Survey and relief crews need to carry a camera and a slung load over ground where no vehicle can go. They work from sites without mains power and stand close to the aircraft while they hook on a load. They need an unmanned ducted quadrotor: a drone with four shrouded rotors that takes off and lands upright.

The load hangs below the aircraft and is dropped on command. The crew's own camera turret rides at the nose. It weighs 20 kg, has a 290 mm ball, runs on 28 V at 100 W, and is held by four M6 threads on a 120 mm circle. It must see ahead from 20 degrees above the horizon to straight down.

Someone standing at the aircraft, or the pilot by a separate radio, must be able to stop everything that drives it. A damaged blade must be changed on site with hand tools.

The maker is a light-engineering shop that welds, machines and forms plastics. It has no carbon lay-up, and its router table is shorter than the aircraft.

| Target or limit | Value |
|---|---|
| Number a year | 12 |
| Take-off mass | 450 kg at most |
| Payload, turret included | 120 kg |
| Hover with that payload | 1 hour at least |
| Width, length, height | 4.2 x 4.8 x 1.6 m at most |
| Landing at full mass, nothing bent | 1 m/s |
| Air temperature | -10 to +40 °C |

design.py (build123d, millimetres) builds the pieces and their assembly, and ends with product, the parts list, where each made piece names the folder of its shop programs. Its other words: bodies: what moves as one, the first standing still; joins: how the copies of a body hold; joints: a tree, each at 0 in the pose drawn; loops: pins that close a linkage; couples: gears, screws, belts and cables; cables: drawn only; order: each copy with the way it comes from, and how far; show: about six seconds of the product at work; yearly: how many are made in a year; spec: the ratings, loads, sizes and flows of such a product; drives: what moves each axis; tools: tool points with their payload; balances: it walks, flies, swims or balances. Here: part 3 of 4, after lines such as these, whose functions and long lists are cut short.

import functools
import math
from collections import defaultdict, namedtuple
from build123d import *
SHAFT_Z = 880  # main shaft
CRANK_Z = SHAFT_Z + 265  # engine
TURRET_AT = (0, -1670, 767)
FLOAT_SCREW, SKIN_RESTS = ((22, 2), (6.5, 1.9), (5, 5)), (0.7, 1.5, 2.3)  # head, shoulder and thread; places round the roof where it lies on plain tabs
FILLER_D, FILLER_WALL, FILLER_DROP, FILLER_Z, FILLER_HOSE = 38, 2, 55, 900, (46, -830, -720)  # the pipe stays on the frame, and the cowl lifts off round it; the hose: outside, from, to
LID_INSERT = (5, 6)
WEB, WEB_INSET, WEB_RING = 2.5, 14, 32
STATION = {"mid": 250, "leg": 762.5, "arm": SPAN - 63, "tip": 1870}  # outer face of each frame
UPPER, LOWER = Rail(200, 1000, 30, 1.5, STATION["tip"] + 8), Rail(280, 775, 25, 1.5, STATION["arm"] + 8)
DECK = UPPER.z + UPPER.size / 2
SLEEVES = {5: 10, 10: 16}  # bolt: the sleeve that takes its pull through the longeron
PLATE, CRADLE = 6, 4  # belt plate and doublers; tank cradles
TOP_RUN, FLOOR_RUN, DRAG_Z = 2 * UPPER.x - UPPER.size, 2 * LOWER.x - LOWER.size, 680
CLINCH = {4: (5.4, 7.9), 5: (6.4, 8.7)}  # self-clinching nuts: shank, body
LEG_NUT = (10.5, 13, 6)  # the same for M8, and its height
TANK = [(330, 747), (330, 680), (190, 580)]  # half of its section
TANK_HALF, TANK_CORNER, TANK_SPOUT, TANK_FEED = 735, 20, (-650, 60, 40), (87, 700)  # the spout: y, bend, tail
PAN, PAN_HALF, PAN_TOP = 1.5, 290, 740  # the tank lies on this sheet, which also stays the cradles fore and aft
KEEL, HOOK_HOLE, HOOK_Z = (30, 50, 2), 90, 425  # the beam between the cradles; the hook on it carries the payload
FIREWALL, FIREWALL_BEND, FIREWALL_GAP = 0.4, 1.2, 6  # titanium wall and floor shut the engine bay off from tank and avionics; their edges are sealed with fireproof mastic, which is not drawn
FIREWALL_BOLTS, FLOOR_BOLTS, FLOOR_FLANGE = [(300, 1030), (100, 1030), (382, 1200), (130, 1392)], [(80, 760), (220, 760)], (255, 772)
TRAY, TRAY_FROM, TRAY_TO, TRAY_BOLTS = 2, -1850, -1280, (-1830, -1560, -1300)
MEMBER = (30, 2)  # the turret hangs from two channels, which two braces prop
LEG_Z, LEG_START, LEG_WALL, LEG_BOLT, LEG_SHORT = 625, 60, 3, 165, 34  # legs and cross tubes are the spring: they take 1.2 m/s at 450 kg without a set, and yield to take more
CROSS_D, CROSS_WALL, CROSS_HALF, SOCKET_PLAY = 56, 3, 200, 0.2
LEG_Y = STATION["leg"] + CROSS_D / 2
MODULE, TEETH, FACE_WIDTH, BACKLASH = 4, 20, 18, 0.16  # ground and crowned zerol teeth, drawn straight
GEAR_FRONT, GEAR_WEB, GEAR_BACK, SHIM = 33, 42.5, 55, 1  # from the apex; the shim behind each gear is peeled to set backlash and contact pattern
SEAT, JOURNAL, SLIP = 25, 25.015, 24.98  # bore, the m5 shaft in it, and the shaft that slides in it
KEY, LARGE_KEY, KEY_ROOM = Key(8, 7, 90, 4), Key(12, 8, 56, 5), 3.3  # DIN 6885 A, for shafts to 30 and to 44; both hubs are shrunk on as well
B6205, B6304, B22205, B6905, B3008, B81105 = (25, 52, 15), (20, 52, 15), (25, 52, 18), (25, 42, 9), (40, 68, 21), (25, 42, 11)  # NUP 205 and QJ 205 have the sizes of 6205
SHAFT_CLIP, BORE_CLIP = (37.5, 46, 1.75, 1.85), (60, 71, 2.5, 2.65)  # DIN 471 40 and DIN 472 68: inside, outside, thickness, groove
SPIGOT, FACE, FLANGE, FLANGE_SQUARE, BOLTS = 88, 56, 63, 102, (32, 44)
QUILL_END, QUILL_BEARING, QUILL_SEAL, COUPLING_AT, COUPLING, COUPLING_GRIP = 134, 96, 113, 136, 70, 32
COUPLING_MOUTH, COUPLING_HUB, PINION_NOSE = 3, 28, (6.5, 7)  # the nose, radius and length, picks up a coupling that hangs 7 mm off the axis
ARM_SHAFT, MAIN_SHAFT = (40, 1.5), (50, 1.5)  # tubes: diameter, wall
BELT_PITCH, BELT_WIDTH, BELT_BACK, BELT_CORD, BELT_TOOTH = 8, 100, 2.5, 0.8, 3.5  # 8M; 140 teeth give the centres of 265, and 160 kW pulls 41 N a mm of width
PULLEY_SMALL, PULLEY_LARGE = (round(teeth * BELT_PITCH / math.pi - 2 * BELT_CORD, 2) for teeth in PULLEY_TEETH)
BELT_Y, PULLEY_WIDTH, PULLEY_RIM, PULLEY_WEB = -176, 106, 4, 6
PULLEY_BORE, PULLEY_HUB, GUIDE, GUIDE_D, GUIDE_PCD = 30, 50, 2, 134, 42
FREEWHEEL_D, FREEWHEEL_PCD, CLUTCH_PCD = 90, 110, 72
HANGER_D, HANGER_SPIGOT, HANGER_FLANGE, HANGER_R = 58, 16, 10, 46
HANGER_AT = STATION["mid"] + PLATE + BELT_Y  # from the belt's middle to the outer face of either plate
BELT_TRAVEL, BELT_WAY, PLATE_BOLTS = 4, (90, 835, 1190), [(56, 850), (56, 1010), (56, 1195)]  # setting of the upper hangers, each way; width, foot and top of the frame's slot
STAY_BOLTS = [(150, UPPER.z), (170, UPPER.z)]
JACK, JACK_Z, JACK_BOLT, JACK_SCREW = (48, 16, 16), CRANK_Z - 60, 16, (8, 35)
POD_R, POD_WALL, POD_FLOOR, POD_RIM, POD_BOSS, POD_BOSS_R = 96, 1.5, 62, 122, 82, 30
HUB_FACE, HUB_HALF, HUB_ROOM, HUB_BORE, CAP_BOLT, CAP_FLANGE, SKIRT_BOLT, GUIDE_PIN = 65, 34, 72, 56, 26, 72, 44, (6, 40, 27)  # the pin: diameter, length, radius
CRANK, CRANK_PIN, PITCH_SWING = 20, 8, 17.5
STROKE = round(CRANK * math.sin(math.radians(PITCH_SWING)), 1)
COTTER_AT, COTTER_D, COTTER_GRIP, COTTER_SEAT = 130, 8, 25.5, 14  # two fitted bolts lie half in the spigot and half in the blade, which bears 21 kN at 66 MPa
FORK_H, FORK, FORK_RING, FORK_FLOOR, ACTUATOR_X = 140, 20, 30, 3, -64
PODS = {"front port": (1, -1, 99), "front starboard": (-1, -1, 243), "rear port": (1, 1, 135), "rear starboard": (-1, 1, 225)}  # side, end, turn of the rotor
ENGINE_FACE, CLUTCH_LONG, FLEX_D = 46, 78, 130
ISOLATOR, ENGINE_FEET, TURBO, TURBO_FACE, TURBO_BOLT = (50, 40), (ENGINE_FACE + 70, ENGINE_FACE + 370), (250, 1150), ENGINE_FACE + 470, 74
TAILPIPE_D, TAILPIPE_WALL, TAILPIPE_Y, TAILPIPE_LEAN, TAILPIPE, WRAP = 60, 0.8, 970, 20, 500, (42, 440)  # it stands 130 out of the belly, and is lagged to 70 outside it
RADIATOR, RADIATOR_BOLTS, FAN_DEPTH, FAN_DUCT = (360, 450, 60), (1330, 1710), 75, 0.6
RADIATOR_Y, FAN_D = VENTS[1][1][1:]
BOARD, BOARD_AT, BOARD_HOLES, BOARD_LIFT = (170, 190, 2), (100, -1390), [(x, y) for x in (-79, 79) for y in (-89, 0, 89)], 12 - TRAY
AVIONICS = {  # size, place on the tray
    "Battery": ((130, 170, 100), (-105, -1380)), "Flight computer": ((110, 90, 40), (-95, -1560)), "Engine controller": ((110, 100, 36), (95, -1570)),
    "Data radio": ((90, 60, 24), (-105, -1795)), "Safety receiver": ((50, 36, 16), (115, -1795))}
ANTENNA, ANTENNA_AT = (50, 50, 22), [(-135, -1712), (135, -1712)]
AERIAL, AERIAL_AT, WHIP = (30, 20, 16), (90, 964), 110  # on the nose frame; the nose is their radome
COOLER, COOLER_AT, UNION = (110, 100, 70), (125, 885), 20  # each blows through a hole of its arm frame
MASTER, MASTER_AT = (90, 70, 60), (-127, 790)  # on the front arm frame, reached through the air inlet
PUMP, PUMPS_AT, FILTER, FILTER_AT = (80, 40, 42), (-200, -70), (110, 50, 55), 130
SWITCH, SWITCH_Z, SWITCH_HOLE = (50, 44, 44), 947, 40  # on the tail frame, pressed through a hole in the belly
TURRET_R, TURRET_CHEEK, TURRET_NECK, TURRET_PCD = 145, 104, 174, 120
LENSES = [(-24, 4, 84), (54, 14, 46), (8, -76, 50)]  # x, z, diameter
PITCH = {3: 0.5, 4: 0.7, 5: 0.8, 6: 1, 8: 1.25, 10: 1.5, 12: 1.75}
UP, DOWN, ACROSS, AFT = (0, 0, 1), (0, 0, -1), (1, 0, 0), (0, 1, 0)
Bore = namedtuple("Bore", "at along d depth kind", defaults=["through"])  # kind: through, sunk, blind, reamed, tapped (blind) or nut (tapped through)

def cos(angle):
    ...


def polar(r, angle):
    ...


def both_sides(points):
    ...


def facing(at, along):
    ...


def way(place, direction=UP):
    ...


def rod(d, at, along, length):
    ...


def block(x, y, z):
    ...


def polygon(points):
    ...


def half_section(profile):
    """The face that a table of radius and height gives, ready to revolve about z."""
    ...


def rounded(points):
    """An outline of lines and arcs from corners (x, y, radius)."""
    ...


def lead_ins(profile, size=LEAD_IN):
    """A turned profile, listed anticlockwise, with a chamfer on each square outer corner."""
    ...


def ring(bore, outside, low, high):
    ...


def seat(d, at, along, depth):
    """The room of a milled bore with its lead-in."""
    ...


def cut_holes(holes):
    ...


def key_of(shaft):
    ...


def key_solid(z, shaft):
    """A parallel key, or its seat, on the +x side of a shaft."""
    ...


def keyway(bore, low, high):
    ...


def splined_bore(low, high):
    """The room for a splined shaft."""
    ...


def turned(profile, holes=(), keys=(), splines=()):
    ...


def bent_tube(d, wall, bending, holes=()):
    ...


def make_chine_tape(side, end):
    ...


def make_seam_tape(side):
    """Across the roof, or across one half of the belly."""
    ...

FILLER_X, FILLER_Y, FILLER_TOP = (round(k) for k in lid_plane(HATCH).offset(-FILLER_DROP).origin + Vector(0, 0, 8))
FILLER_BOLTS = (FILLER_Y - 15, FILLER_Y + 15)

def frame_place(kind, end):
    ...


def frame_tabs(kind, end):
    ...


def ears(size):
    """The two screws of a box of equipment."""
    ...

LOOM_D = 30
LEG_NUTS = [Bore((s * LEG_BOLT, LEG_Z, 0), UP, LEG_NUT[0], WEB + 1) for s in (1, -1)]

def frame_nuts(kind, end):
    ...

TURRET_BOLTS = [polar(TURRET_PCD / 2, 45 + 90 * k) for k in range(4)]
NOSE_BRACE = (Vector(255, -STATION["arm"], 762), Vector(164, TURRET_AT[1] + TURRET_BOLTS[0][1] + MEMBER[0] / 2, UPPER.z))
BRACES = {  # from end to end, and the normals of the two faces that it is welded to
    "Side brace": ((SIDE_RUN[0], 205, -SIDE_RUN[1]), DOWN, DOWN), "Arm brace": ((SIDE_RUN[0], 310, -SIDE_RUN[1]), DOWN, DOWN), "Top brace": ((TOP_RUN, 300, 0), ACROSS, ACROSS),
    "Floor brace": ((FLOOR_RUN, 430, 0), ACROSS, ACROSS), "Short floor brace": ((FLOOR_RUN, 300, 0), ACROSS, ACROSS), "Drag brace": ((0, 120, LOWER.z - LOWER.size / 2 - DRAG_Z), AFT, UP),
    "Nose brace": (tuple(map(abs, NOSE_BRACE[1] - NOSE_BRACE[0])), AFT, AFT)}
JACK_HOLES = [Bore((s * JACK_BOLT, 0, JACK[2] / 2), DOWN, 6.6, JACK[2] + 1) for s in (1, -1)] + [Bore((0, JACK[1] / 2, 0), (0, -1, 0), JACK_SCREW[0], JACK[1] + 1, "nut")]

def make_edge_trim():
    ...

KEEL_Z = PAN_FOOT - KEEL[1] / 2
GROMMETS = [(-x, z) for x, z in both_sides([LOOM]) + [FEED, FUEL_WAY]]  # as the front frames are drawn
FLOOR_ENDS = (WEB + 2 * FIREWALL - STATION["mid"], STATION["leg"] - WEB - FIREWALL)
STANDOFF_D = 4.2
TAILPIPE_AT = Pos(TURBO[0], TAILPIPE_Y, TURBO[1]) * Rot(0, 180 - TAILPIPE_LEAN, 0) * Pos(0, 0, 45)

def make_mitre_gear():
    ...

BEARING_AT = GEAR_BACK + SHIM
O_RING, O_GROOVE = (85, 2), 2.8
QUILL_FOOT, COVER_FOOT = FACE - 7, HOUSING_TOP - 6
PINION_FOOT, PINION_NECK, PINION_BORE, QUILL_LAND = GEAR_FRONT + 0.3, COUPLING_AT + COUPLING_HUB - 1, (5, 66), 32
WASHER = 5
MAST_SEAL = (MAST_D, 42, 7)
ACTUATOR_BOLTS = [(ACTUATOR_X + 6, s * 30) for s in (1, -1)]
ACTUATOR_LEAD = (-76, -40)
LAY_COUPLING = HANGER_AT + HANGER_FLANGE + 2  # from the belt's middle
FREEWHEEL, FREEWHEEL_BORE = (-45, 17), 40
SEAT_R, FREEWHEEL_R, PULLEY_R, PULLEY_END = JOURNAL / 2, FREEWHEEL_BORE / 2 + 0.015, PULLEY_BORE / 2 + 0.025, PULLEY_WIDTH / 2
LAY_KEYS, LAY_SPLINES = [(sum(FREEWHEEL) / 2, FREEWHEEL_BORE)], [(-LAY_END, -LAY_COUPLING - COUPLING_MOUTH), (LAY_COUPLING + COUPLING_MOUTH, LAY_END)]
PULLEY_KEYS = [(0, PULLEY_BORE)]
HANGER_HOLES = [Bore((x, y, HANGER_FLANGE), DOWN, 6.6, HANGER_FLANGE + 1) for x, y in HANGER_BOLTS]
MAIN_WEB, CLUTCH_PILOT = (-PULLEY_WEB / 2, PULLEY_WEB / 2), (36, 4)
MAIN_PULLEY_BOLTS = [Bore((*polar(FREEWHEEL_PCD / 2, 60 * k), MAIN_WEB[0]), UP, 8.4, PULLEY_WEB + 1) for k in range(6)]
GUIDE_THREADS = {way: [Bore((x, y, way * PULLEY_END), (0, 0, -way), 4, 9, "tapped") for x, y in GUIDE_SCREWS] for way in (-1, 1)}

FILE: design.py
# ---------------------------------------------------------------- bought parts
def hexagon(across, low, high):
    return Solid.extrude(polygon([(*polar(across / 2 / cos(30), 60 * k), low) for k in range(6)]), (0, 0, high - low))


HEADS = {"ISO4762": {3: (5.5, 3), 4: (7, 4), 5: (8.5, 5), 6: (10, 6), 8: (13, 8), 10: (16, 10)}, "ISO7380": {4: (7.6, 2.2), 5: (9.5, 2.75), 6: (10.5, 3.3), 8: (14, 4.4)}, "TAPPING": {3.5: (6.6, 2.9)}}
NUTS = {5: (8, 4.7, 6.2), 6: (10, 5.2, 7), 8: (13, 6.8, 9.2), 10: (16, 8.4, 11.4)}


def make_screw(standard, d, length):
    head, high = HEADS[standard][d]
    crown = [(head / 2, 0.9 * high), (0.45 * head, high)] if standard == "ISO4762" else [(head / 2, 0.15 * high), (0.42 * head, 0.6 * high), (0.27 * head, high)]
    with BuildPart() as piece:
        revolve(half_section([(0, -length), (d / 2 - 0.5, -length), (d / 2, 0.5 - length), (d / 2, 0), (head / 2, 0), *crown, (0, high)]), Axis.Z)
        add(hexagon(d * (0.8 if standard == "ISO4762" else 0.6), 0.45 * high, high + 1), mode=Mode.SUBTRACT)
    return piece.part


def make_sunk_screw(d, length):
    with BuildPart() as piece:
        revolve(half_section([(0, -length), (d / 2 - 0.5, -length), (d / 2, 0.5 - length), (d / 2, -0.62 * d), (1.12 * d, 0), (0, 0)]), Axis.Z)
        add(hexagon(0.66 * d, -0.4 * d, 1), mode=Mode.SUBTRACT)
    return piece.part


def make_set_screw(d, length):
    with BuildPart() as piece:
        revolve(half_section(lead_ins(ring(0, d, -length, 0))), Axis.Z)
        add(hexagon(d / 2, -0.6 * d, 1), mode=Mode.SUBTRACT)
    return piece.part


def make_clinch_nut(d, shank, body, high=2):
    return turned([(d / 2, -0.9), (shank / 2, -0.9), (shank / 2, 0), (body / 2, 0), (body / 2, high), (d / 2, high)])


def make_nut(d):
    across, high, whole = NUTS[d]
    with BuildPart() as piece:
        add([hexagon(across, 0, high), rod(0.9 * across, (0, 0, 0), UP, whole)])
        add(rod(d, (0, 0, 0), UP, whole), mode=Mode.SUBTRACT)
    return piece.part


def make_jam_nut():
    with BuildPart() as piece:
        add(hexagon(13, 0, 4))
        add(rod(JACK_SCREW[0], (0, 0, 0), UP, 4), mode=Mode.SUBTRACT)
    return piece.part


def make_ring(size, outer):
    bore, outside, width = size
    split = bore + 0.32 * (outside - bore)
    return turned(lead_ins(ring(split + 0.6, outside, 0, width) if outer else ring(bore, split, 0, width), 0.3))


def make_race(size, outer):
    """The balls or rollers are drawn as one ridge in the outer ring's raceway."""
    bore, outside, width = size
    r = (bore + outside) / 4 - 1.5
    if outer:
        return turned([(r + 0.3, 0), (outside / 2, 0), (outside / 2, width), (r + 0.3, width), (r + 0.3, width - 3), (r + 4.02, width - 3), (r + 4.02, 3), (r + 0.3, 3)])
    return turned(lead_ins([(bore / 2, 0), (r, 0), (r, 3.02), (r + 4, 3.02), (r + 4, width - 3.02), (r, width - 3.02), (r, width), (bore / 2, width)], 0.3))


def make_circlip(inside, outside, thickness, _):
    return Solid.revolve(half_section(ring(inside, outside, 0, thickness)), 335, Axis.Z)


def make_thrust_race(housing):
    bore, outside, width = B81105
    return turned(lead_ins(ring(bore + 1, outside, width / 2 + 0.05, width) if housing else ring(bore, outside - 0.4, 0, width / 2), 0.3))


def make_seal(bore, outside, width):
    return turned(lead_ins([(bore / 2, 0), (outside / 2, 0), (outside / 2, width), (bore / 2 + 2, width), (bore / 2, width - 3)]))


def make_o_ring():
    return Solid.make_torus((O_RING[0] + O_RING[1]) / 2, O_RING[1] / 2)


def make_plug(head):
    with BuildPart() as piece:
        add([hexagon(13, 0, head), rod(8, (0, 0, 0), DOWN, 8)])
    return piece.part


def make_union():
    with BuildPart() as piece:
        add([make_plug(6), rod(8, (0, 0, 0), UP, UNION)])
        add(rod(5, (0, 0, -8), UP, UNION + 8), mode=Mode.SUBTRACT)
    return piece.part


def make_filler_cap():
    r = FILLER_D / 2 - FILLER_WALL
    return turned([(0, -30), (r, -30), (r, 0), (FILLER_D / 2, 0), (FILLER_D / 2, 10), (r - 5, 12), (r - 5, 28), (0, 28)])


def filler_tube(bending):
    """Bent in the plane of the hatch."""
    return bent_tube(FILLER_D, FILLER_WALL, bending).rotate(Axis.Z, 90).translate((FILLER_X, 0, 0))


def make_filler_pipe():
    with BuildPart() as piece:
        add(block((-UPPER.x - 12, FILLER_X), (FILLER_Y - 26, FILLER_Y + 26), (DECK, DECK + TRAY)))
        add(rod(FILLER_D - 1, (FILLER_X, FILLER_Y, DECK - 1), UP, 10), mode=Mode.SUBTRACT)
        add(filler_tube(((FILLER_Y, FILLER_TOP), -90, [FILLER_TOP - FILLER_Z - 100, (90, 100), FILLER_HOSE[1] + 30 - FILLER_Y - 100])))
        cut_holes([Bore((-UPPER.x, y, DECK + TRAY), DOWN, 5.5, TRAY + 1) for y in FILLER_BOLTS])
    return piece.part


def make_hose_clip():
    with BuildPart() as piece:
        revolve(half_section(ring(FILLER_HOSE[0], FILLER_HOSE[0] + 1.4, -4.5, 4.5)), Axis.Z)
        add(rod(10, (-10, -FILLER_HOSE[0] / 2 - 5.2, 0), ACROSS, 20))
    return piece.part


def make_cargo_hook():
    """Its clevis straddles the keel beam."""
    half = KEEL[0] / 2
    with BuildPart() as piece:
        extrude(Plane.YZ * Face(rounded([(18, KEEL_Z + 14, 12), (-18, KEEL_Z + 14, 12), (-18, KEEL_Z - 40, 5), (18, KEEL_Z - 40, 5)])), half + 5, both=True)
        add(block((-half, half), (-20, 20), (KEEL_Z - KEEL[1] / 2 - 4, KEEL_Z + 20)), mode=Mode.SUBTRACT)
        extrude(Plane.YZ * Face(rounded([(36, KEEL_Z - 38, 8), (-36, KEEL_Z - 38, 8), (-36, HOOK_Z + 34, 8), (36, HOOK_Z + 34, 8)])), 16, both=True)
        extrude(Plane.YZ * Face(rounded([(30, HOOK_Z + 35, 0), (-30, HOOK_Z + 35, 0), (-26, HOOK_Z - 14, 20), (26, HOOK_Z - 14, 20)])), 6, both=True)
        add(rod(28, (-10, 0, HOOK_Z + 14), ACROSS, 20), mode=Mode.SUBTRACT)
        cut_holes([Bore((half + 5, 0, KEEL_Z), (-1, 0, 0), 8.2, KEEL[0] + 11)])
    return piece.part


def splined_hub():
    """The room in a coupling's hub, with its mouth."""
    return [seat(SEAT, (0, 0, 0), UP, COUPLING_MOUTH), *splined_bore(0, COUPLING_HUB + PINION_NOSE[1] - 1)]


def make_coupling(d, shaft):
    """A splined hub, a disc pack, and a clamp hub whose spigot backs the tube's wall."""
    (outside, wall), floor = shaft, COUPLING - COUPLING_GRIP
    r = outside / 2
    with BuildPart() as piece:
        revolve(half_section([(0, 0), (21, 0), (21, 22), (d / 2, 22), (d / 2, 29), (d / 2 - 4, 29), (d / 2 - 4, 33), (d / 2, 33), (d / 2, 42), (r + 7, 42), (r + 7, COUPLING),
                              (r, COUPLING), (r, floor), (r - wall, floor), (r - wall, COUPLING), (r - wall - 4, COUPLING), (r - wall - 4, floor), (0, floor)]), Axis.Z)
        add(splined_hub(), mode=Mode.SUBTRACT)
    return piece.part


def make_shoulder_screw(head, shoulder, thread):
    """Each a diameter and a length."""
    end = -shoulder[1] - thread[1]
    with BuildPart() as piece:
        revolve(half_section(lead_ins([(0, end), (thread[0] / 2, end), (thread[0] / 2, -shoulder[1]), (shoulder[0] / 2, -shoulder[1]), (shoulder[0] / 2, 0), (head[0] / 2, 0), (head[0] / 2, head[1]), (0, head[1])], 0.3)), Axis.Z)
        add(hexagon(thread[0] - 2, head[1] - 2.5, head[1] + 1), mode=Mode.SUBTRACT)
    return piece.part


def female(d, at, along, depth):
    return {"male": False, "d": d, "pitch": PITCH[d], "from": list(Vector(at)), "to": list(Vector(at) + Vector(along) * depth)}


def male(d, at, along, depth):
    return {**female(d, at, along, depth), "male": True}


FREEWHEEL_FLANGE = MAIN_WEB[1]
FREEWHEEL_THREADS = [Bore((*h.at[:2], FREEWHEEL_FLANGE), UP, 8, FREEWHEEL[1] - FREEWHEEL_FLANGE, "nut") for h in MAIN_PULLEY_BOLTS]
CLUTCH_FACE = ENGINE_FACE - CLUTCH_LONG
CLUTCH_THREADS = [Bore((*polar(CLUTCH_PCD / 2, 60 * k), CLUTCH_FACE), UP, 8, 14, "tapped") for k in range(6)]
FLEX_LONG, FLEX_FLANGE = CLUTCH_FACE - BELT_Y - LAY_COUPLING, 8


def make_freewheel():
    bore, rim = FREEWHEEL_BORE / 2, FREEWHEEL_PCD / 2 + 9
    with BuildPart() as piece:
        revolve(half_section([(bore, FREEWHEEL[0]), (FREEWHEEL_D / 2, FREEWHEEL[0]), (FREEWHEEL_D / 2, FREEWHEEL_FLANGE), (rim, FREEWHEEL_FLANGE), (rim, FREEWHEEL[1]),
                              (bore + 0.3, FREEWHEEL[1]), (bore, FREEWHEEL[1] - 0.3)]), Axis.Z)
        add(keyway(FREEWHEEL_BORE, *FREEWHEEL), mode=Mode.SUBTRACT)
        cut_holes(FREEWHEEL_THREADS)
    return piece.part


def make_clutch():
    pilot = CLUTCH_FACE - CLUTCH_PILOT[1]
    with BuildPart() as piece:
        revolve(half_section([(0, pilot), (CLUTCH_PILOT[0] / 2, pilot), (CLUTCH_PILOT[0] / 2, CLUTCH_FACE), (48, CLUTCH_FACE), (48, CLUTCH_FACE + 18), (85, CLUTCH_FACE + 22), (85, ENGINE_FACE - 4),
                              (15, ENGINE_FACE - 4), (15, ENGINE_FACE - 44), (0, ENGINE_FACE - 44)]), Axis.Z)
        cut_holes(CLUTCH_THREADS)
    return piece.part


def make_flex_coupling():
    """The hub on the pulley shaft, the rubber element, and the flange that is screwed to the clutch."""
    with BuildPart() as piece:
        revolve(half_section([(0, 0), (21, 0), (21, 22), (FLEX_D / 2 - 6, 22), (FLEX_D / 2, 28), (FLEX_D / 2, FLEX_LONG - FLEX_FLANGE), (48, FLEX_LONG - FLEX_FLANGE), (48, FLEX_LONG), (0, FLEX_LONG)]), Axis.Z)
        add([*splined_hub(), seat(CLUTCH_PILOT[0] + 0.05, (0, 0, FLEX_LONG), DOWN, CLUTCH_PILOT[1] + 1)], mode=Mode.SUBTRACT)
        add([rod(d, (*h.at[:2], 0), UP, deep) for h in CLUTCH_THREADS for d, deep in ((15, FLEX_LONG - FLEX_FLANGE), (8.4, FLEX_LONG))], mode=Mode.SUBTRACT)
    return piece.part


def make_belt():  # its teeth are not drawn
    with BuildPart() as piece:
        with BuildSketch():
            for grow, mode in ((BELT_BACK, Mode.ADD), (0, Mode.SUBTRACT)):
                big, small, far = PULLEY_LARGE / 2 + grow, PULLEY_SMALL / 2 + grow, CRANK_Z - SHAFT_Z
                lean = math.degrees(math.asin((big - small) / far))
                a, b = Vector(polar(big, lean)), Vector(polar(small, lean)) + Vector(0, far)
                c, d = Vector(-b.X, b.Y), Vector(-a.X, a.Y)
                add(Face(Wire([Edge.make_line(a, b), Edge.make_three_point_arc(b, (0, far + small), c), Edge.make_line(c, d), Edge.make_three_point_arc(d, (0, -big), a)])), mode=mode)
        extrude(amount=BELT_WIDTH / 2, both=True)
    return piece.part


FOOT_Z = DECK + ISOLATOR[1]


TURBO_THREADS = [Bore((TURBO[0] + s * TURBO_BOLT, TURBO_FACE, TURBO[1]), (0, -1, 0), 8, 13, "nut") for s in (1, -1)]

def exhaust_flange(y, thickness):
    outline = rounded([(TURBO[0] + x, TURBO[1] + z, r) for x, z, r in ((TURBO_BOLT + 22, 0, 12), (0, 55, 40), (-TURBO_BOLT - 22, 0, 12), (0, -55, 40))])
    return Solid.extrude(Plane.XZ.offset(-y) * Face(outline), (0, thickness, 0))


def make_engine_case():
    along = lambda d, x, y, z, long: rod(d, (x, ENGINE_FACE + y, z), AFT, long)
    with BuildPart() as piece:
        add(along(190, 0, 0, CRANK_Z, 40))  # nose
        add(along(296, 0, 30, CRANK_Z, 390))  # rotor housings
        add([along(320, 0, y, CRANK_Z, 34) for y in (32, 208, 384)])  # side plates
        add(along(130, 0, 420, CRANK_Z, 100))  # starter-generator
        add(along(84, -150, 80, CRANK_Z + 140, 400))  # intake plenum
        add(along(130, -165, 440, CRANK_Z + 105, 130))  # air filter
        add([rod(50, (x, ENGINE_FACE + y, CRANK_Z + z), (k, 0, abs(k) * (k < 0)), 110) for x, z, k in ((-75, 65, -1), (130, 5, 1)) for y in (135, 315)])  # runners
        add([along(d, TURBO[0], y, TURBO[1], long) for d, y, long in ((64, 105, 260), (130, 405, 60), (80, 360, 50))])  # manifold and turbocharger
        add([block((-UPPER.x - 20, UPPER.x + 20), (y - 22, y + 22), (FOOT_Z, FOOT_Z + 12)) for y in ENGINE_FEET])
        add(exhaust_flange(TURBO_FACE - 12, 12))
        add([along(30, 0, 0, CRANK_Z, 400), rod(56, (TURBO[0], TURBO_FACE - 25, TURBO[1]), AFT, 26)], mode=Mode.SUBTRACT)
        cut_holes(TURBO_THREADS + [Bore((x, y, FOOT_Z + 12), DOWN, 10.5, 13) for x, y in both_sides([(UPPER.x, y) for y in ENGINE_FEET])])
    return piece.part


def make_engine_shaft():
    return turned([(0, ENGINE_FACE - 44), (15, ENGINE_FACE - 44), (15, ENGINE_FACE), (14.95, ENGINE_FACE), (14.95, ENGINE_FACE + 400), (0, ENGINE_FACE + 400)])


def make_isolator():
    with BuildPart() as piece:
        add([rod(ISOLATOR[0], (0, 0, 0), UP, ISOLATOR[1]), rod(10, (0, 0, 0), DOWN, 45)])
        add(rod(10, (0, 0, ISOLATOR[1]), DOWN, 16), mode=Mode.SUBTRACT)
    return piece.part


def make_muffler():
    along = lambda d, start, stop: rod(d, (TURBO[0], start, TURBO[1]), AFT, stop - start)
    with BuildPart() as piece:
        add([along(56, TURBO_FACE + 5, TURBO_FACE + 55), along(124, TURBO_FACE + 50, TAILPIPE_Y + 50), TAILPIPE_AT * rod(TAILPIPE_D + 6, (0, 0, 0), UP, 40)])
        add(exhaust_flange(TURBO_FACE, 6))
        add(TAILPIPE_AT * rod(TAILPIPE_D, (0, 0, 0), UP, 41), mode=Mode.SUBTRACT)
        cut_holes([Bore(h.at, AFT, 8.6, 7) for h in TURBO_THREADS])
    return piece.part


RADIATOR_PORT, RADIATOR_FRONT = 120, RADIATOR_Y - RADIATOR[1] / 2


def make_radiator():
    """It lies on the longerons; its fan blows down."""
    with BuildPart() as piece:
        Box(*RADIATOR, align=(Align.CENTER, Align.CENTER, Align.MIN))
        add([block((-UPPER.x - 15, UPPER.x + 15), (y - RADIATOR_Y - 15, y - RADIATOR_Y + 15), (0, 4)) for y in RADIATOR_BOLTS])
        revolve(half_section(ring(FAN_D - 6, FAN_D, -FAN_DEPTH, 0)), Axis.Z)
        add(rod(130, (0, 0, 0), DOWN, FAN_DEPTH))
        cut_holes([Bore((x, y - RADIATOR_Y, 4), DOWN, 5.5, 5) for x, y in both_sides([(UPPER.x, y) for y in RADIATOR_BOLTS])])
    return piece.part


def make_fuel_tank():
    y, bend, tail = TANK_SPOUT
    with BuildPart() as piece:
        extrude(Plane.XZ * Face(rounded([(x, z, TANK_CORNER) for x, z in TANK + [(-x, z) for x, z in reversed(TANK)]])), TANK_HALF, both=True)
        add(filler_tube(((y, PAN_TOP), 90, [FILLER_Z - PAN_TOP - bend, (90, bend), tail])))
        add([rod(50, (x, WEB - STATION["leg"], LEG_Z), AFT, 2 * (STATION["leg"] - WEB)) for x in (-50, 50)])  # buffers against the leg frames
    return piece.part


def make_box(size):
    """A box of equipment with two ears and a socket."""
    x, y, z = size
    with BuildPart() as piece:
        with BuildSketch():
            RectangleRounded(x, y, 4)
        extrude(amount=z)
        with BuildSketch():
            SlotOverall(x + 28, 14)
        extrude(amount=3)
        add(rod(min(z - 6, 18), (0, 0, z / 2), AFT, y / 2 + 8))
        cut_holes([Bore((*at, 3), DOWN, 4.5, 4) for at in ears(size)])
    return piece.part


def make_stop_switch():
    with BuildPart() as piece:
        add([make_box(SWITCH), rod(24, (0, 0, SWITCH[2] / 2), (0, -1, 0), SWITCH[1] / 2 + 12)])
    return piece.part


def make_master_switch():
    with BuildPart() as piece:
        add([make_box(MASTER), rod(34, (0, 0, MASTER[2]), UP, 12), rod(26, (0, 0, MASTER[2] / 2), (0, -1, 0), MASTER[1] / 2 + 8)])  # the knob, and the socket for ground power
    return piece.part


def make_aerial():
    with BuildPart() as piece:
        add([make_box(AERIAL), rod(6, (0, 0, AERIAL[2] / 2), AFT, WHIP)])
    return piece.part


def make_grommet(bore, wall, sheet):
    r, groove, lip = bore / 2, bore / 2 + wall, bore / 2 + 2 * wall
    return turned([(r, -2), (lip, -2), (lip, 0), (groove, 0), (groove, sheet), (lip, sheet), (lip, sheet + 2), (r, sheet + 2)])


ACTUATOR_TOP, ACTUATOR_PLUG = FORK_H - STROKE - 1, 90


def make_actuator_case():
    with BuildPart() as piece:
        add(rod(46, (ACTUATOR_X, 0, POD_FLOOR), UP, ACTUATOR_TOP - POD_FLOOR))
        with BuildSketch(Plane.XY.offset(POD_FLOOR)):
            with Locations((ACTUATOR_BOLTS[0][0], 0)):
                SlotCenterToCenter(2 * ACTUATOR_BOLTS[0][1], 14, rotation=90)
        extrude(amount=5)
        add([rod(12, (*ACTUATOR_LEAD, ACTUATOR_PLUG), UP, 22), rod(12, (ACTUATOR_X, 0, ACTUATOR_PLUG + 14), Vector(ACTUATOR_LEAD) - Vector(ACTUATOR_X, 0), 40)])
        add(rod(14.1, (ACTUATOR_X, 0, ACTUATOR_TOP), DOWN, ACTUATOR_TOP - 90 + STROKE), mode=Mode.SUBTRACT)
        cut_holes([Bore((x, y, POD_FLOOR + 5), DOWN, 5.5, 6) for x, y in ACTUATOR_BOLTS])
    return piece.part


def make_actuator_rod():
    with BuildPart() as piece:
        add(rod(14, (ACTUATOR_X, 0, 90), UP, FORK_H - 90))
        add(rod(6, (ACTUATOR_X, 0, FORK_H), DOWN, 13), mode=Mode.SUBTRACT)
    return piece.part


TURRET_TOP, TURRET_SOCKET = DECK - MEMBER[0] - TURRET_AT[2], 15
TURRET_THREADS = [Bore((x, y, TURRET_TOP), DOWN, 6, 14, "tapped") for x, y in TURRET_BOLTS]


def make_turret_base():
    return turned([(30, TURRET_NECK + 1), (80, TURRET_NECK + 1), (80, TURRET_TOP), (12, TURRET_TOP), (12, TURRET_TOP - TURRET_SOCKET), (0, TURRET_TOP - TURRET_SOCKET), (0, TURRET_NECK + 22),
                   (36, TURRET_NECK + 22), (36, TURRET_NECK + 12), (30, TURRET_NECK + 12)], TURRET_THREADS)


def make_turret_yoke():
    with BuildPart() as piece:
        Sphere(TURRET_R)
        add(rod(2 * TURRET_R - 0.4, (0, 0, 0), UP, TURRET_NECK))
        revolve(half_section([(0, TURRET_NECK), (29.95, TURRET_NECK), (29.95, TURRET_NECK + 12.05), (35.5, TURRET_NECK + 12.05), (35.5, TURRET_NECK + 21.9), (0, TURRET_NECK + 21.9)]), Axis.Z)
        add(rod(2 * TURRET_R + 3, (-TURRET_CHEEK - 1, 0, 0), (1, 0, 0), 2 * TURRET_CHEEK + 2) & (block((-200, 200), (-200, 200), (-200, 62)) + Solid.make_sphere(TURRET_R + 1.5)), mode=Mode.SUBTRACT)
        add(rod(40.1, (-TURRET_CHEEK - 14, 0, 0), (1, 0, 0), 2 * TURRET_CHEEK + 28), mode=Mode.SUBTRACT)
    return piece.part


def make_turret_ball():
    with BuildPart() as piece:
        Sphere(TURRET_R - 1, rotation=(0, 90, 0))
        Box(2 * TURRET_CHEEK, 400, 400, mode=Mode.INTERSECT)
        add(rod(40, (-TURRET_CHEEK - 13.9, 0, 0), (1, 0, 0), 2 * TURRET_CHEEK + 27.8))
        add([lens_place(*lens) * rod(lens[2], (0, 0, -6), UP, 30) for lens in LENSES], mode=Mode.SUBTRACT)
    return piece.part


def lens_place(x, z, d):
    """The rim of a window, square to the ball."""
    out = Vector(x, -math.sqrt(TURRET_R**2 - x * x - z * z), z).normalized()
    return facing(out * math.sqrt((TURRET_R - 1) ** 2 - d * d / 4), out)


def make_bezel(d):
    return turned(ring(d - 10, d, -6, 1))


def make_window(d):
    return turned([(0, -6), (d / 2 - 5, -6), (d / 2 - 5, -1), (0, -1)])


# ---------------------------------------------------------------- pieces
PAINT, DARK, BRIGHT, STEEL = "#3d4245 paint", "#26292b paint", "aluminium", "blackened steel"
WHITE = "#eceeee paint"  # keeps the skins cooler in the sun
AL50, AL60, AL70, CRMO = "aluminium 5052-H32", "aluminium 6061-T6", "aluminium 7075-T6", "alloy steel 42CrMo4"
MADE = {
    ("ABS", WHITE): ["Front cowl", "Rear cowl", "Front hull", "Rear hull"],
    ("PA6", PAINT): ["Duct"],
    ("PA12", WHITE): ["Service door", "Filler hatch"],
    ("PA12", PAINT): ["Spinner", "Spinner skirt", "Duct saddle", "Saddle strap", "Strut shoe", "Conduit clip"],
    ("PA12", "black plastic"): ["Door frame", "Filler neck"],
    ("PA12", "#b4b7ba paint"): ["Canister cap"],
    ("ABS", DARK): ["Canister"],
    ("phenolic laminate", PAINT): ["Left blade", "Right blade"],
    ("foam", "#26292b plastic"): ["Duct liner"],
    (AL50, BRIGHT): ["Nose frame", "Front arm frame", "Front leg frame", "Front mid frame", "Rear mid frame", "Rear leg frame", "Rear arm frame", "Tail frame", "Avionics tray", "Fan duct", "Leg saddle"],
    (AL50, DARK): ["Tank pan"],
    (AL60, BRIGHT): ["Upper longeron", "Lower longeron", "Cross member", "Skid plug", "Canister band", "Splitter housing", "Arm clamp", "Strut insert", "Arm doubler", "Belt plate", "Rear belt plate", "Belt stay",
                     "Belt guide", "Jack block", *BRACES],
    (AL60, DARK): ["Skid", "Skid stub", "Tank cradle", "Keel beam", "Rotor housing"],
    (AL70, DARK): ["Quill", "Leg"],
    (AL60, PAINT): ["Strut", "Rotor cover", "Conduit"],
    (AL70, PAINT): ["Arm tube"],
    (AL70, BRIGHT): ["Cross tube", "Arm shaft", "Main shaft", "Rear main shaft", "Bearing spacer", "Mast spacer", "Hanger", "Main pulley", "Engine pulley", "Pitch slider", "Pitch fork", "Hub", "Blade cap"],
    (CRMO, STEEL): ["Pinion shaft", "Mast", "Lay shaft", "Pulley shaft", "Blade spindle", "End washer", "Counterweight"],  # from quenched and tempered bar
    ("titanium grade 2", "titanium"): ["Firewall", "Fire floor"],
    ("stainless steel 304", "stainless steel"): ["Tailpipe", "Exhaust panel"],
    ("FR4", "green plastic"): ["Power board"],
}
PIECES = {name: {"folder": name.lower().replace(" ", "_"), "material": material, "finish": finish} for (material, finish), names in MADE.items() for name in names}
SHAPES = {name: globals()["make_" + piece["folder"]] for name, piece in PIECES.items()}


def buy(name, what, make, *sizes, **words):
    PIECES[name] = {"bought": what, **words}
    SHAPES[name] = functools.partial(make, *sizes)


def unit(material, finish, grams, holes=(), **words):
    threads = {"threads": [female(h.d, h.at, h.along, h.depth) for h in holes]} if holes else {}
    return {"material": material, "finish": finish, "grams": grams, **threads, **words}


# Screws in tapped holes and clinch nuts are set in threadlocker, which is not listed as a join
CAP_SCREWS = {3: (6,), 4: (8,), 5: (12, 25, 45), 6: (16, 20, 25, 30, 40), 8: (16, 20, 50, 60, 70), 10: (25,)}
SCREWS = {f"Cap screw M{d}x{length}": ("ISO4762", d, length) for d, lengths in CAP_SCREWS.items() for length in lengths}
SCREWS |= {"Lid screw": ("ISO7380", 4, 8), "Skin screw": ("ISO7380", 5, 8), "Panel screw": ("ISO7380", 5, 10), "Arm screw": ("ISO7380", 6, 12), "Shaft screw": ("ISO7380", 8, 20)}
for name, size in SCREWS.items():
    buy(name, "%s M%dx%d" % size, make_screw, *size, **({"finish": STEEL} if size[0] == "ISO7380" else {}))
buy("Jack screw", "ISO4026 M%dx%d" % JACK_SCREW, make_set_screw, *JACK_SCREW)
buy("Jam nut", "ISO4035 M8", make_jam_nut)
buy("Root screw", "ISO10642 M6x20", make_sunk_screw, 6, 20)
for d in CLINCH:
    buy(f"Clinch nut M{d}", f"CLINCH M{d}", make_clinch_nut, d, *CLINCH[d])
buy("Clinch nut M8", "self-clinching lock nut M8", make_clinch_nut, 8, *LEG_NUT, **unit("steel C45", "zinc steel", 4, [Bore((0, 0, -0.9), UP, 8, LEG_NUT[2] + 0.9)]))
buy("Lid insert", f"INSERT M4x{LID_INSERT[1]}", turned, ring(4, LID_INSERT[0], -LID_INSERT[1], 0))
for name, what, (head, shoulder, thread), grams in (("Floating screw", "wafer-head shoulder screw 6.5 x 1.9, M5", FLOAT_SCREW, 7), ("Blade pin", "shoulder screw ISO 7379 8 x 25, M6", ((13, 5.5), (COTTER_D - 0.02, 25), (6, 11)), 17)):
    buy(name, what, make_shoulder_screw, head, shoulder, thread, **unit(CRMO, STEEL, grams), threads=[male(thread[0], (0, 0, -shoulder[1]), DOWN, thread[1])])
buy("Tapping screw", "TAPPING 3.5x9.5", make_screw, "TAPPING", 3.5, 9.5, finish=STEEL)
for d in NUTS:
    buy(f"Lock nut M{d}", f"ISO7040 M{d}", make_nut, d)
for d, outside in SLEEVES.items():
    buy(f"Sleeve M{d}", f"spacer sleeve M{d}, {outside} x {UPPER.size}", turned, ring(d + 0.4, outside, 0, UPPER.size), **unit(AL60, BRIGHT, d))
for outer, half in enumerate(("inner ring", "outer ring")):
    buy(f"Shaft bearing {half}", "BEARING 6205", make_ring, B6205, outer)
    for name, what, size, grams in (("Pitch", "sealed double-row angular ball bearing 3008", B3008, 250), ("Gear", "cylindrical roller bearing NUP 205", B6205, 140),
                                    ("Mast", "four-point ball bearing QJ 205", B6205, 160), ("Hanger", "greased and shielded spherical roller bearing 22205", B22205, 180),
                                    ("Foot", "ball bearing 6304", B6304, 144), ("Blade", "sealed ball bearing 6905", B6905, 42)):
        buy(f"{name} bearing {half}", what + ", %d x %d x %d" % size, make_race, size, outer, **unit("bearing steel 100Cr6", "steel", grams // 2))
    buy(("Thrust bearing shaft race", "Thrust bearing housing race")[outer], "greased cylindrical roller thrust bearing 81105, 25 x 42 x 11", make_thrust_race, outer, **unit("bearing steel 100Cr6", "steel", 28))
buy("Shaft circlip", "circlip DIN 471 40 x 1.75", make_circlip, *SHAFT_CLIP, **unit("spring steel", STEEL, 6, flexible=True))
buy("Bore circlip", "circlip DIN 472 68 x 2.5", make_circlip, *BORE_CLIP, **unit("spring steel", STEEL, 16, flexible=True))
buy("Quill seal", "FKM lip seal 32 x 52 x 7", make_seal, QUILL_LAND, 52.2, 7, **unit("rubber FKM", "black rubber", 16))
buy("Mast seal", "FKM lip seal 30 x 42 x 7", make_seal, *MAST_SEAL, **unit("rubber FKM", "black rubber", 9))
buy("O ring", "ORING %dx%d" % O_RING, make_o_ring)
for name, shaft, grams in (("Key", PULLEY_BORE, 38), ("Large key", FREEWHEEL_BORE, 40)):
    buy(name, "parallel key DIN 6885 A %d x %d x %d" % key_of(shaft)[:3], key_solid, 0, shaft, **unit(CRMO, "steel", grams))
buy("Weight pin", "ISO2338 5x32", rod, 5, (0, 0, 0), UP, 32)
buy("Crank pin", "ISO2338 8x30", rod, CRANK_PIN, (0, 0, 0), UP, 30)
buy("Guide pin", "ISO2338 %dx%d" % GUIDE_PIN[:2], rod, GUIDE_PIN[0], (0, 0, 0), UP, GUIDE_PIN[1])
buy("Shim", "laminated peel shim 25.2 x 30.5 x 1", turned, ring(SEAT + 0.2, 30.5, 0, SHIM), **unit("stainless steel 304", "stainless steel", 2))
buy("Mitre gear", "case-hardened zerol mitre gear, module 4, 20 teeth, flanks ground and crowned, bore ISO 14 6 x 21 x 25", make_mitre_gear, **unit("case-hardening steel 16MnCr5", "steel", 400))
buy("Oil union", "hose union M8 with sealing ring", make_union, **unit("steel C45", "zinc steel", 11), threads=[male(8, (0, 0, 0), DOWN, 8)])
buy("Oil cooler", "oil cooler 1.5 kW with reservoir, pump, filter, temperature sensor and guarded fan, 28 V 55 W", make_box, COOLER, **unit(AL60, DARK, 1100))
for name, what, head in (("Oil plug", "magnetic oil plug", 4), ("Breather plug", "breather plug with a check valve", 9)):
    buy(name, what + ", M8 with sealing ring", make_plug, head, **unit("steel C45", "zinc steel", head + 3), threads=[male(8, (0, 0, 0), DOWN, 8)])
buy("Standoff", "STANDOFF M3x12", turned, ring(3, STANDOFF_D, 0, TRAY + BOARD_LIFT))
buy("Arm coupling", "flexible disc coupling 150 N m, hub ISO 14 6 x 21 x 25 and clamp hub for 40 x 1.5 tube", make_coupling, 68, ARM_SHAFT, **unit(AL70, BRIGHT, 340))
buy("Main coupling", "flexible disc coupling 300 N m, steel hub ISO 14 6 x 21 x 25 and clamp hub for 50 x 1.5 tube", make_coupling, 74, MAIN_SHAFT, **unit(CRMO, "steel", 680))
buy("Freewheel", "flanged sprag freewheel 600 N m, keyed 40 mm bore", make_freewheel, **unit("bearing steel 100Cr6", "steel", 2300, FREEWHEEL_THREADS))
buy("Clutch", "centrifugal clutch 300 N m, engaging at 2400 rpm, 30 mm shrink bore", make_clutch, **unit("steel C45", STEEL, 3600, CLUTCH_THREADS))
buy("Flexible coupling", "flanged rubber coupling 300 N m for 4 mm of offset, hub ISO 14 6 x 21 x 25", make_flex_coupling, **unit(AL70, "black rubber", 1400))  # lets the engine move on its mounts, and the jacks set the belt
buy("Belt", "carbon-corded toothed belt 8M-1120-100", make_belt, **unit("TPU", "black rubber", 530))
# The engine's 77 kg are an estimate from the 450 kg budget, and very light: aero rotaries sold with this power weigh 130 to 150 kg
ENGINE = "turbocharged twin-rotor petrol aero motor, 132 kW at 6000 rpm and 160 kW for take-off, with water pump, air filter, lagged turbocharger and 28 V 3 kW starter-generator with a 150 A fuse link"
buy("Engine case", ENGINE, make_engine_case, **unit("aluminium A356", BRIGHT, 74500, TURBO_THREADS))
buy("Engine shaft", ENGINE, make_engine_shaft, **unit(CRMO, "steel", 2400))
buy("Isolator", "rubber bobbin mount 50 x 40 M10", make_isolator, **unit("steel C45", "black rubber", 170), threads=[male(10, (0, 0, -20), DOWN, 25), female(10, (0, 0, ISOLATOR[1]), DOWN, 16)])
buy("Muffler", "lagged stainless muffler, 56 mm flanged inlet and 60 mm outlet with band clamp", make_muffler, **unit("stainless steel 304", "stainless steel", 3200))
buy("Exhaust wrap", "silica exhaust tape, wound 6 mm thick", turned, ring(TAILPIPE_D, TAILPIPE_D + 12, *WRAP), **unit("fabric", "#c9c4b4 plastic", 240))
buy("Radiator", "radiator 70 kW with filler cap, and guarded fan 28 V 1.6 kW with a fused lead", make_radiator, **unit("aluminium 3003-H14", DARK, 8800))
buy("Edge trim", "EPDM edge trim, U-channel 2.6 x 7 for 0.6 mm sheet, 1.1 m", make_edge_trim, **unit("rubber EPDM", "black rubber", 20))
buy("Filler cap", "expanding filler plug 34 mm", make_filler_cap, **unit("rubber NBR", "#c0281e plastic", 60))
buy("Filler pipe", "aluminium fuel filler pipe 38 mm, 90 degrees, with hose bead and mounting tab", make_filler_pipe, **unit(AL60, BRIGHT, 340))  # the beads of pipe and spout are not drawn
buy("Filler hose", "petrol filler hose for 38 mm pipe", turned, ring(FILLER_D - 0.4, *FILLER_HOSE), **unit("rubber NBR", "black rubber", 75))
buy("Hose clip", "worm-drive hose clamp DIN 3017 32-50, 9 wide", make_hose_clip, **unit("stainless steel 304", "stainless steel", 22))
buy("Cargo hook", "cargo hook 250 kg with load cell and electric release 28 V 55 W, shut without power", make_cargo_hook, **unit(AL70, DARK, 800))
TAPE = "self-adhesive hook-and-loop tape 25 mm, both halves"
for pod, (side, end, _) in PODS.items():
    buy(f"{pod.capitalize()} tape", TAPE + ", 1.85 m", make_chine_tape, side, end, **unit("fabric", "black rubber", 60))
for name, side, metres, grams in (("Roof tape", 1, 1.8, 58), ("Belly tape", -1, 0.7, 22)):
    buy(name, TAPE + f", {metres} m", make_seam_tape, side, **unit("fabric", "black rubber", grams))
buy("Fuel tank", "fuel bladder 140 L in its aramid shell, with baffles, a flap-valve collector on its floor from which a dip tube feeds the outlet, beaded 38 mm spout, vent and level sender", make_fuel_tank,
    **unit("PA6", "#b9a24a plastic", 4100))
buy("Fuel pump", "fuel pump 28 V 60 W", make_box, PUMP, **unit(AL60, BRIGHT, 330))
buy("Fuel filter", "fuel filter with shut-off valve 28 V 8 W", make_box, FILTER, **unit(AL60, "#2d5ea8 paint", 280))
buy("Stop switch", "latching stop switch 28 V 5 A in a box", make_stop_switch, **unit("PC", "#c0281e plastic", 80))
buy("Master switch", "two-pole master switch 28 V 200 A in a box, with stud terminals, 150 A and 50 A fuses and a ground power socket", make_master_switch, **unit("PC", "#c0281e plastic", 420))
buy("Aerial", "whip aerial with coaxial socket", make_aerial, **unit("PC", "black plastic", 25))
buy("Antenna", "satellite receiver with antenna 5 V 1 W", make_box, ANTENNA, **unit("PC", "white plastic", 70))
for name, what, grams in (("Battery", "LiFePO4 battery 25.6 V 10 Ah with protection and thermistor", 2600), ("Flight computer", "flight computer 28 V 10 W with three inertial units, barometer and compass", 380),
                          ("Engine controller", "engine controller and governor 28 V 80 W", 520), ("Data radio", "data and video radio 28 V 15 W with Ethernet input", 180), ("Safety receiver", "safety receiver 28 V 1 W with relay output", 40)):
    buy(name, what, make_box, AVIONICS[name][0], **unit(AL60, DARK, grams))
buy("Grommet", "silicone grommet 30 mm", make_grommet, LOOM_D, 3, FIREWALL, **unit("silicone", "black rubber", 4))
buy("Hose grommet", "silicone grommet 30 mm for 2.5 mm sheet", make_grommet, LOOM_D, 3, WEB, **unit("silicone", "black rubber", 4))
buy("Lead grommet", "silicone grommet 4.2 mm", make_grommet, 4.2, 1.2, CRADLE, **unit("silicone", "black rubber", 1))
ACTUATOR = "brushless roller-screw actuator 28 V 120 W, 2 kN, 14 mm stroke, with absolute encoder, end stops and CAN driver"
buy("Actuator case", ACTUATOR, make_actuator_case, **unit(AL60, DARK, 470))
buy("Actuator rod", ACTUATOR, make_actuator_rod, **unit("stainless steel 420", "steel", 60, [Bore((ACTUATOR_X, 0, FORK_H), DOWN, 6, 13)]))
TURRET = "electro-optical pan and tilt turret 28 V 100 W, with motors, encoders, slip ring and dampers"
buy("Turret base", TURRET, make_turret_base, **unit(AL60, DARK, 3000, TURRET_THREADS))
buy("Turret yoke", TURRET, make_turret_yoke, **unit(AL60, "#34383c paint", 5500))
buy("Turret ball", TURRET, make_turret_ball, **unit(AL60, "#34383c paint", 11000))
LENS_NAMES = ("Day", "Thermal", "Wide")
for name, (_, _, d) in zip(LENS_NAMES, LENSES):
    buy(f"{name} bezel", TURRET, make_bezel, d, **unit(AL60, BRIGHT, d // 3))
    buy(f"{name} window", TURRET, make_window, d, **unit("glass", "#20262e plastic", d // 2))

# ---------------------------------------------------------------- where each copy goes, and in which order
PLACES, BODIES, JOINS, JOINTS, COUPLES, LOOPS, DRIVES, ORDER = defaultdict(list), defaultdict(list, frame=[]), [], [], [], [], [], []


def xyz(v):
    return [round(k, 4) for k in Vector(v)]


def copy(name, place, body="frame"):
    PLACES[name].append(place)
    BODIES[body].append(f"{name}-{len(PLACES[name])}")
    return BODIES[body][-1]


def step(steps, copies, toward=None, travel=0, **words):
    steps.append({"put": list(copies), **({"from": xyz(toward), "travel": travel} if toward else {}), **words})
    return copies


def put(steps, name, place, toward=None, travel=0, body="frame"):
    """One copy, coming from a direction given in its own coordinates."""
    return step(steps, [copy(name, place, body)], toward and way(place, toward), travel)[0]


def fasten(steps, name, places, body="frame", travel=None):
    """Screws or nuts that all point one way."""
    return step(steps, [copy(name, p, body) for p in places], way(places[0]), travel or (SCREWS[name][2] + 2 if name in SCREWS else 14))


def heads(place, holes, lift=0):
    """Screw places over a list of holes."""
    return [place * facing(Vector(h.at) - Vector(h.along) * lift, -Vector(h.along)) for h in holes]


def fit(steps, name, group, toward, travel):
    steps += [{"group": name, "steps": group}]
    step(steps, ["@" + name], toward, travel)


def bearing(steps, kind, place, toward, travel, inner, outer="frame"):
    return step(steps, [copy(f"{kind} inner ring", place, inner), copy(f"{kind} outer ring", place, outer)], way(place, toward), travel)


def put_key(steps, place, shaft, z, body):
    return put(steps, "Key" if key_of(shaft) is KEY else "Large key", place * Pos(0, 0, z), (1, 0, 0), 6, body)


def shaft_end(steps, place, body):
    """The washer and screw that close a shaft's end; z points off the end."""
    put(steps, "End washer", place, UP, 10, body)
    fasten(steps, "Shaft screw", [place * Pos(0, 0, WASHER)], body)


def joint(name, kind, on, place, along=UP, **words):
    JOINTS.append({"name": name, "type": kind, "on": on, "moves": name, "at": xyz(place.position), "axis": xyz(way(place, along)), **words})


ENDS = {-1: "front", 1: "rear"}
FLIP = Rot(180, 0, 0)
ALONG_ARM = Location(Plane((0, 0, 0), x_dir=(0, 1, 0), z_dir=(1, 0, 0)))
ALONG_Y = Rot(-90, 0, 0)


def build_quill(steps, name, place, turn, body):
    """A quill with its pinion, built on the bench and pushed into its housing."""
    group, spun = [], place * Rot(0, 0, turn)
    quill = put(group, "Quill", place)
    rings = bearing(group, "Gear bearing", place * Pos(0, 0, BEARING_AT), DOWN, 30, body)
    put(group, "Bearing spacer", place, UP, 70, body)
    rings += bearing(group, "Shaft bearing", place * Pos(0, 0, QUILL_BEARING), UP, 45, body)
    JOINS.append([put(group, "Quill seal", place * Pos(0, 0, QUILL_SEAL), UP, 25), quill, "press"])
    shaft = put(group, "Pinion shaft", spun, UP, 110, body)
    JOINS.extend([shaft, inner, "press"] for inner in rings[::2])
    JOINS.extend([quill, outer, "glue"] for outer in rings[1::2])
    put(group, "Shim", spun * Pos(0, 0, GEAR_BACK), DOWN, 30, body)
    gear = put(group, "Mitre gear", spun, DOWN, 30, body)
    shaft_end(group, spun * Pos(0, 0, GEAR_FRONT) * FLIP, body)
    put(group, "O ring", place * Pos(0, 0, (QUILL_FOOT + FACE) / 2 + 0.2), DOWN, 30)
    fit(steps, name, group, way(place), 40)
    return gear, quill


def build_shaft(steps, name, piece, kind, place, length, turns, body, toward, travel):
    """A tube between its two couplings; place stands at the apex of the first one's gear."""
    group = []
    shaft = put(group, piece, place, body=body)
    for end in (place * Pos(0, 0, COUPLING_AT) * Rot(0, 0, turns[0]), place * Pos(0, 0, length - COUPLING_AT) * Rot(0, 180, 0) * Rot(0, 0, turns[1])):
        JOINS.append([put(group, f"{kind} coupling", end, DOWN, 40, body), shaft, "clamp"])
    fit(steps, name, group, toward, travel)


def mount(name, size, place, path=None):
    screws = [place * Pos(x, y, 3) for x, y in ears(size)]
    if path:
        step(ORDER, [copy(name, place)], path=path)
        step(ORDER, [copy("Cap screw M4x8", p) for p in screws], path=path)
    else:
        put(ORDER, name, place, UP, 100)
        fasten(ORDER, "Cap screw M4x8", screws)


def clinch(steps, sheet, place, holes, d, thickness=WEB):
    """Nuts pressed into the far face of a sheet, on the bench."""
    nuts = fasten(steps, f"Clinch nut M{d}", [place * facing(Vector(h.at) + Vector(h.along) * thickness, h.along) for h in holes], travel=4)
    JOINS.extend([nut, sheet, "press"] for nut in nuts)


def weld_brace(name, start, sx, sy, toward, *onto):
    """sx and sy mirror the brace's run."""
    run, normal = (Vector(sx * x, sy * y, z).normalized() for x, y, z in BRACES[name][:2])
    tube_copy = step(ORDER, [copy(name, Location(Plane(start, x_dir=normal - run * normal.dot(run), z_dir=run)))], toward, 40)[0]
    JOINS.extend([tube_copy, other, "weld"] for other in onto)  # TIG


def build_frame():
    upper, lower = (dict(zip((1, -1), step(ORDER, [copy(name, Pos(s * rail.x, 0, rail.z)) for s in (1, -1)], UP, 50))) for name, rail in (("Upper longeron", UPPER), ("Lower longeron", LOWER)))
    for end, word, tip in ((-1, "Front", "Nose frame"), (1, "Rear", "Tail frame")):
        for kind, station in STATION.items():
            place, travel = frame_place(kind, end), UPPER.half - station + 50
            for s in (1, -1) * (kind == "arm"):
                doubler = step(ORDER, [copy("Arm doubler", place * Pos(0, 0, WEB + PLATE * (s != end)) * Rot(0, 180 * (s != end), 0))], (0, end, 0), travel)[0]
                JOINS.extend([doubler, rail[s], "weld"] for rail in (upper, lower))  # TIG
            group, name = [], tip if kind == "tip" else f"{word} {kind} frame"
            web = put(group, name, place)
            JOINS.extend([web, rail, "weld"] for rail in [*upper.values(), *lower.values()][:2 if kind == "tip" else 4])  # TIG
            for hole in (tab.hole for tab in frame_tabs(kind, end) if tab.hole):
                clinch(group, web, place, [hole], 5)
            for holes, d in ((frame_nuts(kind, end), 4), (LEG_NUTS * (kind == "leg"), 8)):
                if holes:
                    clinch(group, web, place, holes, d)
            if (kind, end) == ("mid", -1):
                put(group, "Firewall", place * Pos(0, 0, WEB), UP, 40)
                fasten(group, "Cap screw M4x8", [place * Pos(x, z, WEB + FIREWALL) for x, z in both_sides(FIREWALL_BOLTS)])
            fit(ORDER, name.lower(), group, (0, end, 0), travel)
            if kind == "leg":
                put(ORDER, "Cross tube", Pos(0, end * LEG_Y, LEG_Z) * ALONG_ARM, (end, 0, 0), 40)  # no heat touches it: the legs' bolts hold it in its saddles
                for s in (1, -1):
                    JOINS.append([put(ORDER, "Leg saddle", place * Pos(s * LEG_BOLT, LEG_Z, -CROSS_D), (0, 1, 0), 50), web, "weld"])  # TIG
                    weld_brace("Drag brace", (s * LOWER.x, end * station, DRAG_Z), 1, end, (s, 0, 0), web, lower[s])
            if (kind, end) == ("arm", -1):
                front_web = web
        for s in (1, -1):
            for name, y, sy in (("Side brace", 222, -1), ("Side brace", 284, 1), ("Side brace", 728, -1), ("Arm brace", 1100, -1)):
                weld_brace(name, (s * UPPER.x, end * y, DECK - UPPER.size), s, sy * end, (s, 0, 0), upper[s], lower[s])
        for y, sx in ((440, 1), (790, -1)):
            weld_brace("Top brace", (-sx * TOP_RUN / 2, end * y, UPPER.z), sx, end, UP, *upper.values())
        for name, y, sx in [("Floor brace", 290, -end), ("Short floor brace", 800, end)] + [("Floor brace", -215, 1)] * (end > 0):
            weld_brace(name, (-sx * FLOOR_RUN / 2, end * y, LOWER.z), sx, end, DOWN, *lower.values())
    members = step(ORDER, [copy("Cross member", Pos(0, TURRET_AT[1] + y, DECK - MEMBER[0])) for _, y in TURRET_BOLTS[1:3]], UP, 40)
    JOINS.extend([member, rail, "weld"] for member in members for rail in upper.values())  # TIG
    for s in (1, -1):
        weld_brace("Nose brace", (s * NOSE_BRACE[0].X, *tuple(NOSE_BRACE[0])[1:]), -s, -1, DOWN, front_web, members[0])
        JOINS.append([put(ORDER, "Belt stay", REAR_PLATE * Pos(0, 0, -CRADLE * (s < 0)) * Rot(0, 180 * (s > 0), 0), (-1, 0, 0), 40), upper[s], "weld"])  # TIG


LAY, CRANK_AXIS, LAY_TURN = Pos(0, BELT_Y, SHAFT_Z) * ALONG_Y, Pos(0, 0, CRANK_Z) * ALONG_Y, 90 + 180 / TEETH
LAY_SPUN, PULLEY_AXIS = LAY * Rot(0, 0, LAY_TURN), CRANK_AXIS * Pos(0, 0, BELT_Y)
FRONT_PLATE = frame_place("mid", -1) * Pos(0, 0, -PLATE)
REAR_PLATE = FRONT_PLATE * Pos(0, 0, 2 * HANGER_AT - PLATE)


def bolt_through(d, length, places, grip):
    """Screws, and lock nuts on the far side."""
    fasten(ORDER, f"Cap screw M{d}x{length}", places)
    fasten(ORDER, f"Lock nut M{d}", [p * Pos(0, 0, -grip) * FLIP for p in places], travel=length - grip + 2)


def build_hanger(name, end, z, shaft, body):
    place, group = Pos(0, BELT_Y + end * HANGER_AT, z) * Rot(-90 * end, 0, 0), []
    hanger = put(group, "Hanger", place)
    rings = bearing(group, "Hanger bearing", place * Pos(0, 0, -HANGER_SPIGOT), DOWN, 20, body)
    JOINS.extend([[shaft, rings[0], "press"], [hanger, rings[1], "glue"]])
    fit(ORDER, name, group, way(place), 90)
    bolt_through(6, 25, heads(place, HANGER_HOLES), HANGER_FLANGE + PLATE)


def build_jack(name, end):
    """It lifts an upper hanger in its slots, to set the belt and its tracking."""
    place, group = Location(Plane((0, BELT_Y + end * (HANGER_AT + JACK[2] / 2), JACK_Z), x_dir=(-end, 0, 0), z_dir=(0, end, 0))), []
    put(group, "Jack block", place)
    fasten(group, "Jack screw", [Pos(0, place.position.Y, CRANK_Z - HANGER_R - JACK_SCREW[1]) * FLIP], travel=JACK_SCREW[1])
    fasten(group, "Jam nut", [Pos(0, place.position.Y, JACK_Z - JACK[1] / 2) * FLIP])
    ORDER.append({"group": name, "steps": group})
    step(ORDER, ["@" + name], path=[[0, end * 90, 0], [0, 0, 500]])
    bolt_through(6, 30, heads(place, JACK_HOLES[:2]), JACK[2] + PLATE)

def belt_guide(steps, end):
    place = PULLEY_AXIS * Pos(0, 0, end * PULLEY_END - GUIDE * (end < 0))
    put(steps, "Belt guide", place, (0, 0, end), 75, "engine")
    fasten(steps, "Cap screw M4x8", heads(PULLEY_AXIS, GUIDE_THREADS[end], GUIDE), "engine")


def build_fire_floor():
    feet = both_sides([(UPPER.x, y) for y in ENGINE_FEET])
    fasten(ORDER, "Isolator", [Pos(x, y, DECK) for x, y in feet], travel=50)
    under_deck(10, feet, 500)
    step(ORDER, [copy("Fire floor", Rot(0, 0, 90))], path=[[0, 0, -60], [0, -30, 0], [0, 0, -300]])
    for y, s in zip(FLOOR_ENDS, (1, -1)):
        fasten(ORDER, "Cap screw M4x8", [facing((x, y, z), (0, s, 0)) for x, z in both_sides(FLOOR_BOLTS)])
    fasten(ORDER, "Grommet", [frame_place("mid", -1) * Pos(x, z, WEB) for x, z in GROMMETS])


def build_belt_drive():
    group = []
    freewheel = put(group, "Freewheel", LAY_SPUN, body="main shaft")  # drawn locked, as it is under power
    large = put(group, "Main pulley", LAY_SPUN, DOWN, 110, "main shaft")
    fasten(group, "Cap screw M8x20", heads(LAY_SPUN, MAIN_PULLEY_BOLTS), "main shaft")
    keyed = []
    lay = put(keyed, "Lay shaft", LAY_SPUN, body="main shaft")
    put_key(keyed, LAY_SPUN, *LAY_KEYS[0][::-1], "main shaft")
    fit(group, "lay shaft", keyed, AFT, 200)
    step(group, [copy("Shaft circlip", LAY_SPUN * Pos(0, 0, FREEWHEEL[0] - SHAFT_CLIP[2]), "main shaft")], in_place="opened")
    ORDER.append({"group": "main pulley", "steps": group})
    step(ORDER, ["@main pulley"], path=[[0, 0, 160], [0, 80, 0], [0, 0, 600]])
    group = []
    shaft = put(group, "Pulley shaft", PULLEY_AXIS, body="engine")
    put_key(group, PULLEY_AXIS, *PULLEY_KEYS[0][::-1], "engine")
    small = put(group, "Engine pulley", PULLEY_AXIS, DOWN, 140, "engine")
    belt_guide(group, -1)
    JOINS.extend([[lay, freewheel, "press"], [shaft, small, "press"]])
    ORDER.append({"group": "engine pulley", "steps": group})
    step(ORDER, ["@engine pulley"], path=[[0, 40, 0], [0, 0, 400]])
    belt = step(ORDER, [copy("Belt", Pos(0, BELT_Y, SHAFT_Z) * Rot(90, 0, 0))], in_place="wound")[0]  # endless: it goes on slack from behind; to change it, the two couplings there are parted and the rear plate comes off
    belt_guide(ORDER, 1)
    put(ORDER, "Belt plate", FRONT_PLATE, DOWN, 70)
    bolt_through(6, 16, [FRONT_PLATE * Pos(x, z) * FLIP for x, z in both_sides(PLATE_BOLTS)], PLATE + WEB + FIREWALL)
    put(ORDER, "Rear belt plate", REAR_PLATE, UP, 70)
    bolt_through(6, 20, [REAR_PLATE * Pos(x, z, PLATE) for x, z in both_sides(STAY_BOLTS)], PLATE + CRADLE)
    for end, word in ENDS.items():
        build_hanger(f"{word} hanger", end, SHAFT_Z, lay, "main shaft")
        build_hanger(f"upper {word} hanger", end, CRANK_Z, shaft, "engine")
        build_jack(f"{word} jack", end)
    group = []
    engine = step(group, [copy("Engine case", Pos()), copy("Engine shaft", CRANK_AXIS, "engine")])
    JOINS.append([put(group, "Clutch", CRANK_AXIS, DOWN, 50, "engine"), engine[1], "press"])  # drawn engaged, as it is over 2400 rpm
    put(group, "Flexible coupling", PULLEY_AXIS * Pos(0, 0, LAY_COUPLING), DOWN, 20, "engine")
    fasten(group, "Cap screw M8x20", heads(CRANK_AXIS, CLUTCH_THREADS, FLEX_FLANGE), "engine", FLEX_LONG + 20)
    ORDER.append({"group": "engine", "steps": group})
    step(ORDER, ["@engine"], path=[[0, 35, 0], [0, 0, 500]])
    fasten(ORDER, "Cap screw M10x25", [Pos(x, y, FOOT_Z + 12) for x, y in both_sides([(UPPER.x, y) for y in ENGINE_FEET])])
    muffler = step(ORDER, [copy("Muffler", Pos())], path=[[0, 80, 0], [-TURBO[0], 0, 0], [0, 600, 0], [0, 0, 500]])[0]
    fasten(ORDER, "Cap screw M8x16", heads(Pos(), TURBO_THREADS, 6))
    joint("engine", "hinge", "frame", CRANK_AXIS)
    joint("main shaft", "hinge", "frame", LAY)
    COUPLES.append({"follows": "main shaft", "drive": "engine", "between": [large, small], "belt": belt})
    DRIVES.append({"joint": "engine", "by": engine, "rated": 210, "peak": 255, "speed": 36000})
    return muffler
